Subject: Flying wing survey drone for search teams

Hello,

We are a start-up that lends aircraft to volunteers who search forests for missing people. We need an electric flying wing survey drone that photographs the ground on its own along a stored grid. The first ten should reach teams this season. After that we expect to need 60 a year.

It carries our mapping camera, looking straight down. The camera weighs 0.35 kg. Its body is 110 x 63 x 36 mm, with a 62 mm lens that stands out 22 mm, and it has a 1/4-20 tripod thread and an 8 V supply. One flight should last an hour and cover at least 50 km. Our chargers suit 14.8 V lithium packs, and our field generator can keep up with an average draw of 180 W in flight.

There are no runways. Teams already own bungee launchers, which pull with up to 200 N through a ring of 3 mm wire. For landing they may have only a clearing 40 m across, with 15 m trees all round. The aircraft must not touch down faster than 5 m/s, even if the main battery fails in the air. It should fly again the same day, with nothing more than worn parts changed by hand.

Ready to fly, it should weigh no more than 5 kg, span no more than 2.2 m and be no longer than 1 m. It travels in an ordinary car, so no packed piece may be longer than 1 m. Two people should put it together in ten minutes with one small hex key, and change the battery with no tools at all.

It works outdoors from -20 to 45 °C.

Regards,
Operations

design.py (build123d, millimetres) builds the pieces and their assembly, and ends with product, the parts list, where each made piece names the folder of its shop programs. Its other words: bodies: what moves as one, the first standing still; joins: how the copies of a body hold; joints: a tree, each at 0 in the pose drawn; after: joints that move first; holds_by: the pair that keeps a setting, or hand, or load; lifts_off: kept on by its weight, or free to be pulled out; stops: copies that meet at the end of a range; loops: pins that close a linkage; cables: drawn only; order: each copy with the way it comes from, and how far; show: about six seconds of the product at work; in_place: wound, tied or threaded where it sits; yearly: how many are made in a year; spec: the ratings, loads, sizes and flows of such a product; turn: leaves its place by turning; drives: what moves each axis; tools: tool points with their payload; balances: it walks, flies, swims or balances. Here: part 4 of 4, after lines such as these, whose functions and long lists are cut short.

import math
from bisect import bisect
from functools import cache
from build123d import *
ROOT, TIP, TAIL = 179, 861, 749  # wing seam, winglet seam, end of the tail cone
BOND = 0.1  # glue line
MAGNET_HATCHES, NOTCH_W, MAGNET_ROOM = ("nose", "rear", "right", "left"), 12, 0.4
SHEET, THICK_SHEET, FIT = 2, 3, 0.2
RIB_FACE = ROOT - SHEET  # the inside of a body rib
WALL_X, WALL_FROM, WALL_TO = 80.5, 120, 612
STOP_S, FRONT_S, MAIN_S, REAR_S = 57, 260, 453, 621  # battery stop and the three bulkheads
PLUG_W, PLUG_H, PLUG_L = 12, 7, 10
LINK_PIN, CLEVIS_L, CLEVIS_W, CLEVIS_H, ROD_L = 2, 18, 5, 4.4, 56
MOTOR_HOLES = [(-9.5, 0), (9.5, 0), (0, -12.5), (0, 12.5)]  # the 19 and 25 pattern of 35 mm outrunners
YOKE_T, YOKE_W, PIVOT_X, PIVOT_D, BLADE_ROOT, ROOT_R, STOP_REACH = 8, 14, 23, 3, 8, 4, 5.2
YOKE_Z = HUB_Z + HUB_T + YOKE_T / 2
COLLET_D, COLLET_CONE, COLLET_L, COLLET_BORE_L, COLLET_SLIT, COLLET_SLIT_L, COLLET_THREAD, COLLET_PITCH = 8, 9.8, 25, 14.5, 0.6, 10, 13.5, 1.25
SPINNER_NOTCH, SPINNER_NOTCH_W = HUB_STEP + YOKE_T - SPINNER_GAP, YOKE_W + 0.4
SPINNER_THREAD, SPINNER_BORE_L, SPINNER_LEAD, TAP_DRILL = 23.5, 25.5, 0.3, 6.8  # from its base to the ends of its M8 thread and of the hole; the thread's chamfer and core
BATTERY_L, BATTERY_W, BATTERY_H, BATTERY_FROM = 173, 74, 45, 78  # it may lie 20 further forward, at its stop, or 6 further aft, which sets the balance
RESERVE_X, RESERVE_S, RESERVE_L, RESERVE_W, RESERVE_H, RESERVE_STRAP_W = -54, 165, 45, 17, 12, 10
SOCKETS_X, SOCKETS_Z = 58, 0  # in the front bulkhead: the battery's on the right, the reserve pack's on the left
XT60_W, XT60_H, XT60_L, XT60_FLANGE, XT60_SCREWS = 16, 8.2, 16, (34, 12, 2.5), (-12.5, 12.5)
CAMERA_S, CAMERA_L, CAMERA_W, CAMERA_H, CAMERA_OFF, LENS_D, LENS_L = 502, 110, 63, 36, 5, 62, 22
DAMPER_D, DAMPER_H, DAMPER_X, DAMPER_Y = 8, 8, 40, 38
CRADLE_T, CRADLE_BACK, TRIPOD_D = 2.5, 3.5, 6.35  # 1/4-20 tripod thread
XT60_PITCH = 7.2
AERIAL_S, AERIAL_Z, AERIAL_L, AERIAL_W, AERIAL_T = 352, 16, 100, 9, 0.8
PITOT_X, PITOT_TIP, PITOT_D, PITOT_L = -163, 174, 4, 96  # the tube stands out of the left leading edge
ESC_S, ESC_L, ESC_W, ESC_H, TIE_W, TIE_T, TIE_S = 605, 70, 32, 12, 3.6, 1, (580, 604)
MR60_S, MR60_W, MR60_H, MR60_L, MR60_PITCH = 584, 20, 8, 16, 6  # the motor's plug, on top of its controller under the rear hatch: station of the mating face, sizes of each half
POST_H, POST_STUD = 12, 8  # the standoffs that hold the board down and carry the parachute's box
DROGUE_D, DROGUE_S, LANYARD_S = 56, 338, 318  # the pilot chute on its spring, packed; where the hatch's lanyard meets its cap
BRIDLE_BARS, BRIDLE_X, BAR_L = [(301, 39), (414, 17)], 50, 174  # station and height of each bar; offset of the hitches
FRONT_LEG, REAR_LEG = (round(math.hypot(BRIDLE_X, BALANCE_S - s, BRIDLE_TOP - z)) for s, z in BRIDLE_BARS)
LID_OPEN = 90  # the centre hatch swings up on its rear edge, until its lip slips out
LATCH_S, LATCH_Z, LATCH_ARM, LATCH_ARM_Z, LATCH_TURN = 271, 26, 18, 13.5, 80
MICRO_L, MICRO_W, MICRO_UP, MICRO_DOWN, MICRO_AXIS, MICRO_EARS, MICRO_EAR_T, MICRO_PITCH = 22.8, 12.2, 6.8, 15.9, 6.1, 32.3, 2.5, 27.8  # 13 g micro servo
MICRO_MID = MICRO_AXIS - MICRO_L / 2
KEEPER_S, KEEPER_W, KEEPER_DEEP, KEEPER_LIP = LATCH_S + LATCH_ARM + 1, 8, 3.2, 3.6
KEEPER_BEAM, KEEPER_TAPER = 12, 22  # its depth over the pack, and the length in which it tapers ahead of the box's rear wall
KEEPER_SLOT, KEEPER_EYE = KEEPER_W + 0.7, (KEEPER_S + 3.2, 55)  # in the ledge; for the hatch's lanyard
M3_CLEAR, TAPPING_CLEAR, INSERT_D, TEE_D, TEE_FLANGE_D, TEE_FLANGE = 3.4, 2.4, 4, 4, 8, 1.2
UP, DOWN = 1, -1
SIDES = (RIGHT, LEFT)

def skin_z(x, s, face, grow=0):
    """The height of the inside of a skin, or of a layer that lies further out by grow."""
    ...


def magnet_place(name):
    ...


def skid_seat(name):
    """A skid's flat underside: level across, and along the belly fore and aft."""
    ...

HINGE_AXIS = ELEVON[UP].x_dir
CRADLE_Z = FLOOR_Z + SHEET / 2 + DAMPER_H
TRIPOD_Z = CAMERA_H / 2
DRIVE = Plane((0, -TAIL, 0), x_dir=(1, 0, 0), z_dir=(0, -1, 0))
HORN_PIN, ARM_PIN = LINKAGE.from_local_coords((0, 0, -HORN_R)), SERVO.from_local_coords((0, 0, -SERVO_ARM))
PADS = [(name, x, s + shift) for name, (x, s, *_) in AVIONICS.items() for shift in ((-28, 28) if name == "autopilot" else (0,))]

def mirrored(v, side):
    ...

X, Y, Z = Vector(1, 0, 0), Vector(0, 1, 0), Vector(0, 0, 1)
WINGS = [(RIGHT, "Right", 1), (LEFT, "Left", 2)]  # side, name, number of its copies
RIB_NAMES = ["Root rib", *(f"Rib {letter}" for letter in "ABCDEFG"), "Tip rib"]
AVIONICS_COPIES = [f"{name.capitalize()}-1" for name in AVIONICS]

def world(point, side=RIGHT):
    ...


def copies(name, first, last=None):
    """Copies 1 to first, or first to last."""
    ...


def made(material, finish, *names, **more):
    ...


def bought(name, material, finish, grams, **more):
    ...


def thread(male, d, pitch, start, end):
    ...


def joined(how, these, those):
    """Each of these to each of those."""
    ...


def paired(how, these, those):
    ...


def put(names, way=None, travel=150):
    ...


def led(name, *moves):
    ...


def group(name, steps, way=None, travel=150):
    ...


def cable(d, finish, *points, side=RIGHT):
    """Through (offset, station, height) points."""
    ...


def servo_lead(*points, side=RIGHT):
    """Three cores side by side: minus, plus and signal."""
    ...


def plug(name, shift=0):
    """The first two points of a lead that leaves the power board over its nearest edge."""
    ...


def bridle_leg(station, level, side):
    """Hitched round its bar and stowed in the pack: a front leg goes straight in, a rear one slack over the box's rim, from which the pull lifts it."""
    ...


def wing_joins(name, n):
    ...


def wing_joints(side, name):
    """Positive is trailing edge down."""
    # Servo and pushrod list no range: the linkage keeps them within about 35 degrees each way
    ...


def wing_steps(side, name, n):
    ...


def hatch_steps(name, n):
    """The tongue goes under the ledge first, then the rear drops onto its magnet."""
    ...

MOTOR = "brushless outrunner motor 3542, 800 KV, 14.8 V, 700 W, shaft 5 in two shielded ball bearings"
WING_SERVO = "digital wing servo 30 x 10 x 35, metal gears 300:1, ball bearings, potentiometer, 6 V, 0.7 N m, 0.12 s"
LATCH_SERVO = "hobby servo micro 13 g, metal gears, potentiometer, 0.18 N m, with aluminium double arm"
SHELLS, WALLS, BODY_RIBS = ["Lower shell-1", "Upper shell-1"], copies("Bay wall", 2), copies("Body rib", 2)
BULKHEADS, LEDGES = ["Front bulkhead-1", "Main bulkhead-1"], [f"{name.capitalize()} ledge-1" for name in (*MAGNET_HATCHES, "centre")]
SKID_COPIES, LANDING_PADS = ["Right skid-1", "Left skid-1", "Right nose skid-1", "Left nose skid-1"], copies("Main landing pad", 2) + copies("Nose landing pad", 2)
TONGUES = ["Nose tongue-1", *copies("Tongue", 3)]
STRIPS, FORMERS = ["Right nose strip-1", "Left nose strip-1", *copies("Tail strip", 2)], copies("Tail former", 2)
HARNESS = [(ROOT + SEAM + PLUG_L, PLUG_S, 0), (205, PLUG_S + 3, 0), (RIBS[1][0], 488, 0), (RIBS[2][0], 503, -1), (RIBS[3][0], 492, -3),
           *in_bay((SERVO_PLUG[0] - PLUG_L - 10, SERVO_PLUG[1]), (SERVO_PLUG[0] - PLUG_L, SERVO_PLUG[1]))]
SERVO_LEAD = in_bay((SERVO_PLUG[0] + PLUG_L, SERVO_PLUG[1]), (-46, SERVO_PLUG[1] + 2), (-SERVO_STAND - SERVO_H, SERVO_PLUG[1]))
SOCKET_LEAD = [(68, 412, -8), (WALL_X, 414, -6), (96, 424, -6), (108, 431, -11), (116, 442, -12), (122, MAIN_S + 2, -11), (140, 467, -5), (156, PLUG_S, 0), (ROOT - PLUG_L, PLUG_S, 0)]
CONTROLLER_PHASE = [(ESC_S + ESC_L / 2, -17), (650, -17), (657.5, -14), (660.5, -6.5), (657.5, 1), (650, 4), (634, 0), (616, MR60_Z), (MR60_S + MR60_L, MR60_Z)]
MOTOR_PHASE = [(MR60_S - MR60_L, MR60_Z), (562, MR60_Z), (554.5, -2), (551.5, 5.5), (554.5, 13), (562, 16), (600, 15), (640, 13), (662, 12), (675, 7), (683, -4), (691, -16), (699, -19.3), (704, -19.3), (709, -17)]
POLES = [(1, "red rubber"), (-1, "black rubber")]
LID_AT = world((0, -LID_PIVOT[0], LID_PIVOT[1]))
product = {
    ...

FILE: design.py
    "pieces": {
        **made("ASA", "white paint", "Lower shell", "Upper shell", "Nose hatch", "Centre hatch", "Right hatch", "Left hatch", "Rear hatch",
               "Right upper wing skin", "Right lower wing skin", "Left upper wing skin", "Left lower wing skin", "Elevon top skin", "Elevon bottom skin"),
        **made("ASA", "#f0b400 paint", "Right winglet", "Left winglet"),
        **made("ASA", "white plastic", "Nose ledge", "Centre ledge", "Right ledge", "Left ledge", "Rear ledge", "Right servo cover", "Left servo cover", "Pitot socket", "Right skid", "Left skid",
               "Right nose skid", "Left nose skid", "Right nose strip", "Left nose strip", "Tail strip", "Right cuff", "Left cuff", "Edge strip"),
        **made("ASA", "dark grey plastic", "Nose tongue", "Tongue", "Catch", "Lock socket", "Tab holder", "Joiner stop", "Right servo frame", "Left servo frame",
               "Parachute box", "Keeper", "Latch bracket", "Camera cradle", "Window bezel"),
        **made("plywood", "birch", "Bay wall", "Body rib", "Battery stop", "Front bulkhead", "Main bulkhead", "Rear bulkhead", "Motor bulkhead", "Tail former", "Board floor", "Camera floor",
               "Battery tray", "Side tray", "Hook cheek", "Pin doubler", *RIB_NAMES, "Front stringer", "Rear stringer", "Hinge web"),
        **made("phenolic laminate", "brown plastic", "Body sleeve", "Wing sleeve"),
        **made("phenolic laminate", "white paint", "Horn"),
        **made("foam", "white foam", "Right elevon core", "Left elevon core", "Shear web", "Battery bearer", "Main landing pad", "Nose landing pad"),
        **made("foam", "black foam", "Damping pad", "Joiner buffer"),
        **made("fabric", "beige fabric", "Hinge strip", flexible=True),
        **made("aluminium 6061-T6", "aluminium", "Firewall", "Lock tab"),
        **made("aluminium 6061-T6", "polished aluminium", "Hub"),
        **made("aluminium 6061-T6", "polished aluminium", "Spinner", threads=[thread(False, COLLET_D, COLLET_PITCH, (0, 0, SPINNER_NOTCH), (0, 0, SPINNER_THREAD))]),
        **made("aluminium 7075-T6", "aluminium", "Yoke"),
        **made("aluminium 7075-T6", "aluminium", "Collet", threads=[thread(True, COLLET_D, COLLET_PITCH, (0, 0, COLLET_L), (0, 0, COLLET_L - COLLET_THREAD))]),
        **made("stainless steel 304", "stainless steel", "Launch hook"),
        **made("FR4", "green", "Power board"),
        "Joiner": bought("carbon fibre tube 18 x 16 x 800, roll-wrapped, ends chamfered", "carbon fibre", "black", 66),
        "Spar": bought("carbon fibre tube 10 x 8 x 675, ends chamfered", "carbon fibre", "black", 29.5),
        "Bridle bar": bought("carbon fibre rod 8 x 174, ends chamfered", "carbon fibre", "black", 13.4),
        "Incidence pin": bought("carbon fibre rod 8 x 76, ends chamfered", "carbon fibre", "black", 5.8),
        "Winglet pin": bought("carbon fibre rod 4 x 45, ends chamfered", "carbon fibre", "black", 0.9),
        "Motor stator": bought(MOTOR, "copper on silicon steel", "black anodised", 85, threads=[thread(False, 3, 0.5, (x, y, 0), (x, y, 6)) for x, y in MOTOR_HOLES]),
        "Motor rotor": bought(MOTOR, "aluminium and steel", "grey anodised", 60),
        "Propeller blade": bought("folding propeller blade 12 x 8, root 8, pivot 3", "carbon fibre", "black plastic", 8),
        "Motor controller": bought("brushless motor controller (ESC) 60 A, 2 to 6 cells, with brake", "aluminium", "blue anodised", 58),
        "Elevon servo": bought(WING_SERVO, "aluminium", "red anodised", 27),
        "Servo arm": bought(WING_SERVO, "aluminium", "black anodised", 2),
        "Latch servo": bought(LATCH_SERVO, "PA6-GF30", "black plastic", 12.7),
        "Latch finger": bought(LATCH_SERVO, "aluminium 6061-T6", "black anodised", 1.4),
        "Clevis": bought("clevis M2, pin 2", "PA6-GF30", "white plastic", 0.4, threads=[thread(False, 2, 0.4, (0, CLEVIS_L, 0), (0, CLEVIS_L - 8.5, 0))]),
        "Battery": bought("lithium polymer battery 4S 14.8 V 16 Ah with protection, thermistor and XT60 plug", "lithium polymer", "dark blue plastic", 1290),
        "Battery strap": bought("hook and loop strap 20 x 300", "fabric", "black fabric", 5, flexible=True),
        "Battery tape": bought("self-adhesive hook and loop tape 20 x 45, both halves", "fabric", "black fabric", 0.7, flexible=True),
        "Battery socket": bought("XT60 panel connector with flange, 60 A", "PA6", "yellow plastic", 5),
        "Battery plug": bought("XT60 cable connector, 60 A", "PA6", "yellow plastic", 3.5),
        **{f"Motor {half}": bought(f"MR60 keyed motor connector, 3 poles, 60 A, {half}", "PA6", "yellow plastic", 4) for half in ("socket", "plug")},
        "Reserve pack": bought("lithium polymer battery 2S 7.4 V 300 mAh with protection and thermistor", "lithium polymer", "dark blue plastic", 17),
        "Reserve strap": bought("hook and loop strap 10 x 100", "fabric", "black fabric", 0.8, flexible=True),
        "Cable tie": bought("cable tie 3.6 x 140, nylon, 180 N", "PA6", "black plastic", 0.6, flexible=True),
        "Parachute": bought(f"annular parachute 1.6 m, drag coefficient 2.2, in its bag, with four-leg bridle (front legs {FRONT_LEG}, rear legs {REAR_LEG}) and spring-loaded pilot chute, 8 N packed", "fabric", "orange fabric", 175),
        "Camera": bought("mapping camera 24 MP with 20 mm lens, 8 V 4 W", "aluminium", "black plastic", 350,
                         threads=[thread(False, TRIPOD_D, 1.27, (0, -CAMERA_W / 2, TRIPOD_Z), (0, 6 - CAMERA_W / 2, TRIPOD_Z))]),
        "Camera window": bought("optical glass disc 50 x 2", "glass", "clear", 9.8),
        "Bumper": bought("self-adhesive rubber bumper 8 x 4", "rubber", "black rubber", 0.25),
        "Damper": bought("rubber buffer mount 8 x 8 M3, stud and tapped hole", "rubber", "black rubber", 1.5, threads=[thread(True, 3, 0.5, (0, 0, 0), (0, 0, -4)), thread(False, 3, 0.5, (0, 0, DAMPER_H), (0, 0, DAMPER_H - 4))]),
        "Autopilot": bought("flight controller module 44 x 84 x 12 with two inertial units and barometer, 5 V 2.5 W", "PC", "light grey plastic", 33),
        "Airspeed sensor": bought("differential pressure sensor module, I2C, 5 V", "FR4", "green plastic", 4),
        "Safety switch": bought("safety switch module with lamp, 3.3 V", "ABS", "red plastic", 3),
        "Satellite receiver": bought("GNSS receiver with patch aerial and compass, 5 V 0.5 W", "ABS", "black plastic", 32),
        "Data radio": bought("telemetry radio 900 MHz, 5 V 1 W", "ABS", "dark grey plastic", 16),
        "Control receiver": bought("radio control receiver 2.4 GHz with ceramic aerial, 5 V 0.3 W", "ABS", "black plastic", 7),
        "Aerial": bought("self-adhesive dipole aerial 900 MHz", "FR4", "black plastic", 2),
        "Pitot tube": bought("pitot-static tube 4 x 96", "stainless steel 304", "stainless steel", 6),
        **{f"{place} {half}": bought(f"keyed wing connector, 3 poles, 5 A, {half}", "PA6", "green plastic", 1.5) for place in ("Wing", "Servo", "Reserve") for half in ("socket", "plug")},
        "Tee nut": bought("tee nut M3 x 2, knurled", "brass", "brass", 0.5, threads=[thread(False, 3, 0.5, (0, 0, -TEE_FLANGE), (0, 0, SHEET - BOND))]),
        "Spacer": bought("round spacer M3 x 3, bore 3.2, outside 6, nylon", "PA6", "white plastic", 0.1),
        "Post": bought("hexagon standoff M3 x 12, 5.5 across flats, stud 8, aluminium", "aluminium 6061-T6", "aluminium", 0.9,
                       threads=[thread(True, 3, 0.5, (0, 0, 0), (0, 0, -POST_STUD)), thread(False, 3, 0.5, (0, 0, POST_H), (0, 0, POST_H - 7))]),
        "Blade bolt": bought("fitted bolt M3 x 19, plain shank 13, class 10.9", "steel 42CrMo4", "zinc steel", 1.3, threads=[thread(True, 3, 0.5, (0, 0, 1 - YOKE_W), (0, 0, -YOKE_W - 5))]),
        "Clevis pin": bought("clevis pin 2 x 6.5, plain shank, with head and a groove for a DIN 6799 1.5 ring", "stainless steel 303", "stainless steel", 0.22),
        "Tripod screw": bought("tripod screw 1/4-20 x 8", "stainless steel 304", "stainless steel", 4, threads=[thread(True, TRIPOD_D, 1.27, (0, 0, 0), (0, 0, -8))]),
        # The motor and mount screws and the spinner (4 N m) go on with thread lock; the lock screws, which come out for transport, have a locking patch.
        **{name: {"bought": standard} for name, standard in {
            "Magnet": "MAGNET 8x3", "Insert": "INSERT M3x4", "Pushrod": "ROD M2x56", "Jam nut": "ISO4032 M2", "Pin clip": "DIN6799 1.5", "Blade nut": "ISO10511 M3",
            "Mount screw": "ISO4762 M3x8", **dict.fromkeys(("Motor screw", "Lock screw"), "ISO7380 M3x8"),
            **dict.fromkeys(("Box screw", "Cradle screw", "Socket screw"), "ISO7380 M3x6"), **dict.fromkeys(("Latch bracket screw", "Latch servo screw"), "TAPPING 2.2x9.5"),
            **dict.fromkeys(("Servo screw", "Cover screw"), "TAPPING 2.2x6.5")}.items()},
    },
    "bodies": {
        "airframe": [],
        "propeller": ["Motor rotor-1", "Collet-1", "Hub-1", "Yoke-1", "Spinner-1", *copies("Blade bolt", 2), *copies("Blade nut", 2)],
        **{f"{name.lower()} {body}": members for _, name, n in WINGS for body, members in {
            "blade": [f"Propeller blade-{n}"],
            "elevon": [f"{name} elevon core-1", f"Elevon top skin-{n}", f"Elevon bottom skin-{n}", f"Horn-{n}"],
            "servo arm": [f"Servo arm-{n}"],
            "pushrod": [f"Pushrod-{n}", *(copy for piece in ("Clevis", "Clevis pin", "Pin clip", "Jam nut") for copy in copies(piece, 2 * n - 1, 2 * n))]}.items()},
        "latch": ["Latch finger-1"],
        "parachute hatch": ["Centre hatch-1", "Keeper-1"],
    },
    # Frames, sleeves, bars and spars are bonded to each other with epoxy; shells and skins to the frames with elastic polyurethane glue, in a fillet on each side, since they grow more with heat
    "joins": [
        [*SHELLS, "glue"], *joined("glue", SHELLS, [*WALLS, *BODY_RIBS, *BULKHEADS, "Rear bulkhead-1", "Motor bulkhead-1", *STRIPS, *FORMERS]),
        *joined("glue", ["Lower shell-1"], ["Battery stop-1", "Camera floor-1", *copies("Battery bearer", 2), *SKID_COPIES, "Window bezel-1"]),
        *paired("glue", SKID_COPIES, LANDING_PADS), *joined("glue", ["Camera floor-1"], copies("Bumper", 4)),  # adhesive tape
        *joined("glue", ["Upper shell-1"], LEDGES),
        *joined("glue", WALLS, [*BULKHEADS, "Battery tray-1", "Board floor-1"]), *joined("glue", BODY_RIBS, BULKHEADS),
        *joined("glue", ["Battery tray-1"], ["Battery stop-1", *copies("Battery bearer", 2), *copies("Battery tape", 4)]),
        *paired("glue", copies("Side tray", 2) * 2, WALLS + BODY_RIBS), *joined("glue", ["Front bulkhead-1"], ["Board floor-1", "Reserve socket-1"]),
        *joined("glue", ["Launch hook-1", *copies("Hook cheek", 2)], ["Front bulkhead-1", "Board floor-1"]), *joined("glue", copies("Hook cheek", 2), ["Launch hook-1", "Lower shell-1"]),

        *joined("glue", ["Camera floor-1"], ["Main bulkhead-1", "Rear bulkhead-1"]), *joined("glue", FORMERS, ["Rear bulkhead-1", "Motor bulkhead-1"]), *paired("glue", FORMERS * 2, WALLS + BODY_RIBS),
        *joined("glue", WALLS, ["Body sleeve-1", *copies("Bridle bar", 2)]), *joined("glue", BODY_RIBS, ["Body sleeve-1"]),
        *paired("glue", BODY_RIBS * 3, copies("Pin doubler", 2) + copies("Lock socket", 2) + copies("Wing socket", 2)),
        *paired("glue", copies("Pin doubler", 3, 6), WALLS * 2), *paired("glue", copies("Pin doubler", 3, 6), ["Bridle bar-1"] * 2 + ["Bridle bar-2"] * 2),
        *paired("press", copies("Insert", 4), copies("Lock socket", 4)),  # knurled, and set in hot
        *paired("press", ["Battery plug-1", "Reserve plug-1", "Motor plug-1"], ["Battery socket-1", "Reserve socket-1", "Motor socket-1"]),  # a plug is gripped by its socket's contacts
        *paired("glue", copies("Tee nut", 14), ["Camera floor-1"] * 4 + ["Board floor-1"] * 4 + ["Front bulkhead-1"] * 2 + ["Motor bulkhead-1"] * 4),
        *paired("glue", TONGUES + copies("Magnet", 4), [f"{name.capitalize()} hatch-1" for name in MAGNET_HATCHES] * 2),
        *paired("glue", copies("Catch", 4) * 2, copies("Magnet", 5, 8) + LEDGES[:4]), *paired("magnet", copies("Magnet", 4), copies("Magnet", 5, 8)),
        ["Keeper-1", "Centre hatch-1", "glue"],
        ["Camera window-1", "Window bezel-1", "glue"], *joined("glue", ["Pitot socket-1"], ["Pitot tube-1", "Front bulkhead-1"]), ["Aerial-1", "Body rib-1", "glue"],
        *[[f"Damping pad-{k}", other, "glue"] for k, (name, x, _) in enumerate(PADS, 1) for other in (f"{name.capitalize()}-1", "Side tray-1" if x > 0 else "Side tray-2")],  # adhesive tape
        *joined("glue", ["Damping pad-8"], ["Motor controller-1", "Motor socket-1"]),  # adhesive tape
        *joined("tie", copies("Battery strap", 2), ["Battery-1", "Battery tray-1"]), *joined("tie", ["Reserve strap-1"], ["Reserve pack-1", "Battery tray-1"]),  # the straps close by hook and loop
        *joined("tie", copies("Cable tie", 2), ["Motor controller-1", "Camera floor-1"]),
        ["Parachute-1", "Parachute box-1", "rests"],
        ["Collet-1", "Motor rotor-1", "clamp"],  # shut by the hub's taper, not by a screw across the slit
        *[join for _, name, n in WINGS for join in wing_joins(name, n)],
    ],
    "joints": [
        {"name": "propeller", "type": "hinge", "on": "airframe", "moves": "propeller", "at": world(DRIVE.origin), "axis": list(DRIVE.z_dir)},
        *[{"name": f"{name.lower()} blade fold", "type": "hinge", "on": "propeller", "moves": f"{name.lower()} blade", "at": world((PIVOT_X, -TAIL - YOKE_Z, 0), side),
           "axis": [0, 0, -side], "range": [0, 90], "holds_by": "load"} for side, name, _ in WINGS],  # flung open by the spin, folded by the airstream
        *[joint for side, name, _ in WINGS for joint in wing_joints(side, name)],
        {"name": "parachute latch", "type": "hinge", "on": "airframe", "moves": "latch", "at": world((0, -LATCH_S, LATCH_Z)), "axis": [0, 0, 1], "range": [0, LATCH_TURN]},
        # Freed at its front, the hatch is raised by the pilot chute; the airstream gets under it, swings it over and carries it off on its lanyard
        {"name": "parachute hatch", "type": "hinge", "on": "airframe", "moves": "parachute hatch", "at": LID_AT, "axis": [1, 0, 0], "range": [0, LID_OPEN],
         "after": {"parachute latch": LATCH_TURN}, "lifts_off": True, "holds_by": "load"},
    ],
    "loops": [{"between": [f"{name.lower()} pushrod", f"{name.lower()} elevon"], "at": world(HORN_PIN, side), "axis": list(mirrored(HINGE_AXIS, side))} for side, name, _ in WINGS],
    "stops": [{"joint": f"{name.lower()} blade fold", "at": angle, "between": [f"Propeller blade-{n}", "Yoke-1"]} for _, name, n in WINGS for angle in (0, 90)],
    "drives": [
        {"joint": "propeller", "by": ["Motor stator-1", "Motor rotor-1"], "rated": 0.35, "peak": 0.55, "speed": 54000},
        *[{"joint": f"{name.lower()} elevon", "by": [f"Elevon servo-{n}", f"Servo arm-{n}"], "rated": 0.39, "peak": 1.1, "speed": 280} for _, name, n in WINGS],
        {"joint": "parachute latch", "by": ["Latch servo-1", "Latch finger-1"], "rated": 0.06, "peak": 0.18, "speed": 600},
    ],
    "tools": [{"on": "Camera cradle-1", "at": world((0, -CAMERA_S, CRADLE_Z)), "payload_kg": 0.35}],
    # Rails: battery 14.8 V, 50 A peak, by its XT60 plug in the nose bay (the hard isolation) through the board's shunt to the motor controller (60 A), 12 AWG; three phases to the motor, 14 AWG.
    #   Behind a 5 A fuse: 6 V 3 A for the left elevon servo and 6 V 3 A for the right one (1.8 A each at stall); 8 V 3 A for the camera (0.5 A).
    #   Behind a 2 A fuse, or from the 7.4 V reserve pack if that feed fails: 5 V 3 A for the autopilot, which feeds its sensors and radios (0.9 A); 5 V 3 A for the latch servo (0.55 A at stall).
    #   The reserve pack is cut off on the board unless the autopilot holds its switch on, from arming to disarming; so on the ground the XT60 leaves nothing live.
    #   By the monitor lead the autopilot also tops the pack up from the 8 V rail (80 mA at most, above freezing), and reads it with that charge off: flat or unplugged, it refuses to arm.
    # Outputs: the autopilot's signal lead goes to the board, which fans it out to the throttle, both elevon servos (22 AWG, a plug at each wing root and in each servo bay), the latch servo and the shutter.
    # Inputs: voltage and current by the power lead; airspeed sensor, satellite receiver, data radio and control receiver each by a lead of its own.
    # Stop: the safety switch frees or cuts all outputs; the controller brakes the motor. Each servo has its own potentiometer; the motor is sensorless.
    # The motor's leads are 200 long: they are fed through the tail cone ahead of the motor, and plugged to the controller under the rear hatch.
    "cables": [
        *[cable(4.2, colour, (BATTERY_W / 2, 180 - 3 * k, 10), (48 + 2 * k, 186 - 2 * k, 10), (SOCKETS_X + k * XT60_PITCH / 2, 214, 5),
                (SOCKETS_X + k * XT60_PITCH / 2, FRONT_S - SHEET / 2 - XT60_FLANGE[2] - XT60_L / 2, SOCKETS_Z)) for k, colour in POLES],
        *[cable(4.2, colour, (SOCKETS_X + k * XT60_PITCH / 2, FRONT_S - SHEET / 2 - XT60_FLANGE[2] + XT60_L, SOCKETS_Z), (54 + 3 * k, 283 + k, -4), (41 + 3 * k, 294 + k, -12),
                *plug("battery", k * XT60_PITCH / 2)[::-1]) for k, colour in POLES],
        *[cable(4.2, colour, *plug("controller", k * XT60_PITCH / 2), (45 + 3 * k, 425, -15), (53 + 2.4 * k, MAIN_S, -15), (55 + 2.4 * k, 480, -19), (55 + 2.4 * k, 528, -19),
                (48 + 2 * k, 548 + 1.5 * k, -19), (30 + k, 552 + 2.4 * k, -18), (14 + 2 * k, 557 + 1.5 * k, -17), (8 + 2.6 * k, ESC_S - ESC_L / 2, -17)) for k, colour in POLES],
        *[cable(3.2, "black rubber", *((MR60_PITCH * k, s, z) for s, z in CONTROLLER_PHASE)) for k in (-1, 0, 1)],
        *[cable(3.2, "black rubber", *(((MR60_PITCH if s < REAR_S else 3.4) * k, s, z) for s, z in MOTOR_PHASE)) for k in (-1, 0, 1)],
        *[cable(1.4, colour, (RESERVE_X + k, RESERVE_S + RESERVE_L / 2, -15), (k - 56, 205, -10), (k - SOCKETS_X, 232, -1), (k - SOCKETS_X, FRONT_S - SHEET / 2 - 2 - PLUG_L, SOCKETS_Z)) for k, colour in POLES],
        *[cable(1.4, colour, (k - SOCKETS_X, FRONT_S - SHEET / 2 - 2 + PLUG_L, SOCKETS_Z), (k - 55, 279 - k, -3), (-36, 292 - k, -16), (-6, 301 - k, -19), *plug("reserve", k)[::-1]) for k, colour in POLES],
        cable(3, "red plastic", *plug("power"), (-72, 343, -5), (-WALL_X, 342, 6), (-100, 340, 16), (-114, 342, 15), (-117, 346, 4)),
        cable(3, "yellow plastic", *plug("signals"), (-72, 357, -5), (-WALL_X, 356, 6), (-100, 354, 16), (-114, 355, 15), (-117, 358, 4)),
        cable(2, "blue plastic", *plug("monitor"), (-10, 305, -13), (-30, 303, -9), (-58, 305, -10), (-69, 318, -4), (-70, 340, 10), (-72, 360, 13), (-WALL_X, 367, 15), (-100, 367, 17), (-113, 367, 15), (-117, 369, 4)),
        *servo_lead(*plug("left wing"), (-50, 405, -13), *((-x, s, z) for x, s, z in SOCKET_LEAD)),
        *servo_lead(*plug("right wing"), (8, 402, -11), (40, 410, -9), *SOCKET_LEAD),
        *[core for side in SIDES for lead in (HARNESS, SERVO_LEAD) for core in servo_lead(*lead, side=side)],
        *servo_lead(*plug("throttle"), (6, 408, -17), (-20, 428, -16), (-42, MAIN_S, -15), (-52, 475, -19), (-53, 530, -19), (-44, 551, -18), (-16, 556, -17), (-9, ESC_S - ESC_L / 2, -17)),
        *servo_lead(*plug("latch"), (-22, 294, -11), (-28, 281, 0), (-28, 273, 10), (-23, LATCH_S, 13), (MICRO_MID - MICRO_L / 2, LATCH_S, 13)),
        cable(2.5, "black plastic", *plug("camera"), (-22, 410, -11), (-24, 422, 2), (-24, 430, 15), (-24, 442, 17), (-24, 456, 13), (-24, CAMERA_S - CAMERA_W / 2, 10)),
        cable(2.5, "grey plastic", (-139, 346, 4), (-136, 342, 14), (-112, 318, 19), (-94, 295, 7), (-WALL_X, 288, 0), (-60, 288, 4), (0, 288, 4), (60, 288, 4), (WALL_X, 288, 0), (94, 299, 1), (105, 310, 0)),
        cable(2.5, "grey plastic", (-139, 358, 4), (-134, 360, 17), (-108, 390, 16), (-93, 409, 4), (-WALL_X, 413, 1), (0, 414, 3), (WALL_X, 413, 1), (98, 418, 4), (134, 421, 3), (144, 418, -1), (145, 410.5, -2)),
        cable(2, "grey plastic", (-117, 380, 4), (-112, 383, 13), (-93, 403, 1), (-WALL_X, 409, -2), (0, 410, -1), (WALL_X, 409, -2), (102, 412, -2), (111, 404, -3)),
        cable(2, "grey plastic", (-146, 318, -6), (-146, 325, -4), (-144, 332, -2)),
        cable(2, "grey plastic", (-113, 314, -6), (-113, 323, -4), (-114, 332, -2)),
        cable(1.4, "black plastic", (150, 410.5, -2), (158, 417, 2), (168, 412, 11), (RIB_FACE - AERIAL_T, 398, AERIAL_Z)),
        *[cable(3, "clear rubber", (PITOT_X + 1.5 * k, PITOT_TIP + PITOT_L, 0), (PITOT_X + 3 + 2 * k, 278 - k, 0), (-148 + 3 * k, 286 - k, 0), (-146 + 3 * k, 295, 0)) for k in (-1, 1)],
        # The bridle's front legs are shorter than its rear legs; they meet over the centre of gravity, so that the aircraft comes down level on its pads
        *[bridle_leg(*bar_at, side) for bar_at in BRIDLE_BARS for side in SIDES],
        {"d": 1.2, "finish": "yellow fabric", "through": [["parachute hatch", world((KEEPER_W / 2, -KEEPER_EYE[0], KEEPER_EYE[1])), [1, 0, 0]],
                                                          ["airframe", world((10, DROGUE_D / 2 - DROGUE_S, KEEPER_EYE[1] - 2)), [0, -1, 0]],
                                                          ["airframe", world((10, -LANYARD_S, skin_z(10, LANYARD_S, UP) - KEEPER_BEAM)), [0, 0, -1]]]},  # the hatch's lanyard; its slack is stowed in the pack
    ],
    # Wing pins, tabs, plugs, tongues, magnets and the keeper are bonded with their mating pieces in place, which takes up the tolerances
    # Each wing's harness is laid, with its two connectors, before the upper skin goes on
    "order": [
        put("Lower shell-1"), put(SKID_COPIES[:2], -skid_seat("main").z_dir, 30), put(SKID_COPIES[2:], -skid_seat("nose").z_dir, 30),
        put("Window bezel-1", Z, 80), put("Camera window-1", Z, 80), put(STRIPS[0], Z, 40), put(STRIPS[1:], Z, 40),
        *[step for n in range(1, 5) for step in group(f"socket {n}", [put(f"Lock socket-{n}"), put(f"Insert-{n}", Z, 10)])],
        *group("body frame", [
            put("Board floor-1"), put(copies("Tee nut", 5, 8), -Z, 10), put("Launch hook-1", -Z, 10), put("Hook cheek-1", X, 10), put("Hook cheek-2", -X, 10), put("Bay wall-1", X, 10),
            *group("battery tray", [put("Battery tray-1"), put(copies("Battery bearer", 2), -Z, 10), put(copies("Battery tape", 4), Z, 10)], -X, 10), put("Bay wall-2", -X, 10), put("Battery stop-1", Y, 10),
            put(BULKHEADS, Z, 120), put(copies("Tee nut", 9, 10), -Y, 10), put(["Battery socket-1", "Reserve socket-1"], Y, 20), put(copies("Socket screw", 2), Y, 20),
            *group("camera floor", [put("Camera floor-1"), put(copies("Tee nut", 4), -Z, 10)], -Y, 10), put("Rear bulkhead-1", -Y, 10), put(FORMERS[0], X, 30), put(FORMERS[1], -X, 30),
            *group("motor bulkhead", [put("Motor bulkhead-1"), put(copies("Tee nut", 11, 14), Y, 10)], -Y, 10),
            put(copies("Bridle bar", 2), X, 180), put(["Pin doubler-3", "Pin doubler-5"], X, 10), put(["Pin doubler-4", "Pin doubler-6"], -X, 10),
            put("Side tray-1", X, 110), put("Side tray-2", -X, 110), put("Body rib-1", X, 10), put("Body rib-2", -X, 10),
            put(["Pin doubler-1", "@socket 1"], -X, 10), put(["Pin doubler-2", "@socket 2"], X, 10), put("Wing socket-1", X, 20), put("Wing socket-2", -X, 20), put("Body sleeve-1", X, 370)], Z, 120),
        *group("deck", [put("Upper shell-1"), put(LEDGES, -Z, 70),
                        *[step for n, name in enumerate(MAGNET_HATCHES, 1) for step in group(f"catch {n}", [put(f"Catch-{n}"), put(f"Magnet-{n + 4}", magnet_place(name).z_dir, 10)], -Z, 70)]], Z, 80),
        put("Pitot socket-1", Y, 70), put("Pitot tube-1", Y, 100), put(LANDING_PADS, -Z, 30),
        *group("motor", [put("Firewall-1"), put(["Motor stator-1", "Motor rotor-1"], -Y, 20), put(copies("Motor screw", 4), Y, 20)], -Y, 60), put(copies("Mount screw", 4), -Y, 70),
        *group("latch", [put("Latch bracket-1"), put(["Latch servo-1", "Latch finger-1"], -Y, 20), put(copies("Latch servo screw", 2), Z, 20)]), led("@latch", -Y * 3, -Z * 6, -Y * 5.5, -Z * 3, -Y * 50, Z * 80),
        *[led(screw, Y * 40, Z * 80) for screw in copies("Latch bracket screw", 2)],
        led("Motor controller-1", Y * 60, Z * 80), {"put": copies("Cable tie", 2), "in_place": "tied"},
        *[led(name, Z * 3 + Y * 20, Z * 70) for name in ("Damping pad-8", "Motor socket-1")], led("Motor plug-1", Y * 10, Z * 70),
        put(copies("Damper", 4) + copies("Bumper", 4), Z, 100), put(copies("Spacer", 4), Z, 100), put("Power board-1", Z, 100), put(copies("Post", 4), Z, 100), put("Parachute box-1", Z, 100), put(copies("Box screw", 4), Z, 100),
        *group("camera", [put("Camera cradle-1"), put("Camera-1", Z, 60), put("Tripod screw-1", -Y, 20)]), led("@camera", Z * 20, -Y * 4, Z * 100), put(copies("Cradle screw", 4), Z, 100),
        led("Aerial-1", -X * 30, Z * 60), put(copies("Damping pad", len(PADS)), Z, 70), led(AVIONICS_COPIES[0], Z * 3, Y * 12, Z * 70), put(AVIONICS_COPIES[1:], Z, 70),
        led("Battery-1", Y * (BATTERY_FROM - STOP_S - 1.5), Z * 110), put("Reserve pack-1", Z, 110), {"put": [*copies("Battery strap", 2), "Reserve strap-1"], "in_place": "wound"}, put("Parachute-1", Z, 80),
        led("Reserve plug-1", Y * 34, X * 6, Z * 80), led("Battery plug-1", Y * 34, -X * 6, Z * 80),
        put("Joiner-1", X, 600), *[step for wing in WINGS for step in wing_steps(*wing)],
        put("Collet-1", -Y, 20), put("Hub-1", -Y, 30),
        *group("folding propeller", [put("Yoke-1"), put("Propeller blade-1", X, 20), put("Propeller blade-2", -X, 20), put("Blade bolt-1", Z, 25), put("Blade bolt-2", -Z, 25),
                                     put("Blade nut-1", -Z, 10), put("Blade nut-2", Z, 10), put("Spinner-1", -Y, 20)], -Y, 40),  # screwed on as one, with the yoke for a spanner
        {**led("Keeper-1", Y * 4.9 + Z * 0.45, Z * 6, -Y * 4, Z * 40), "turn": {"at": LID_AT, "axis": [0, 0, 1], "angle": 4}}, put("Centre hatch-1", Z, 40),
        *[step for n, name in enumerate(MAGNET_HATCHES, 1) for step in hatch_steps(name, n)],
    ],
    "show": [
        {"move": {"propeller": 720, "right elevon": -20, "left elevon": -20}, "seconds": 1, "steady": True},
        {"move": {"propeller": 1440, "right elevon": 20, "left elevon": -20}, "seconds": 1, "steady": True},
        {"move": {"propeller": 2160, "right elevon": -20, "left elevon": 20}, "seconds": 1, "steady": True},
        {"move": {"propeller": 2520, "right elevon": 0, "left elevon": 0}, "seconds": 0.8},
        {"move": {"right blade fold": 90, "left blade fold": 90}, "seconds": 0.8},
        {"move": {"parachute latch": LATCH_TURN}, "seconds": 0.5},
        {"move": {"parachute hatch": LID_OPEN}, "seconds": 0.9},
    ],
    "spec": {"size": [1985, 890, None], "grams": 4000,
             "volts": 14.8, "watts": 180, "run_hours": 1, "use": "aircraft, outdoor", "celsius": [-20, 45], "rpm": 9000},
}
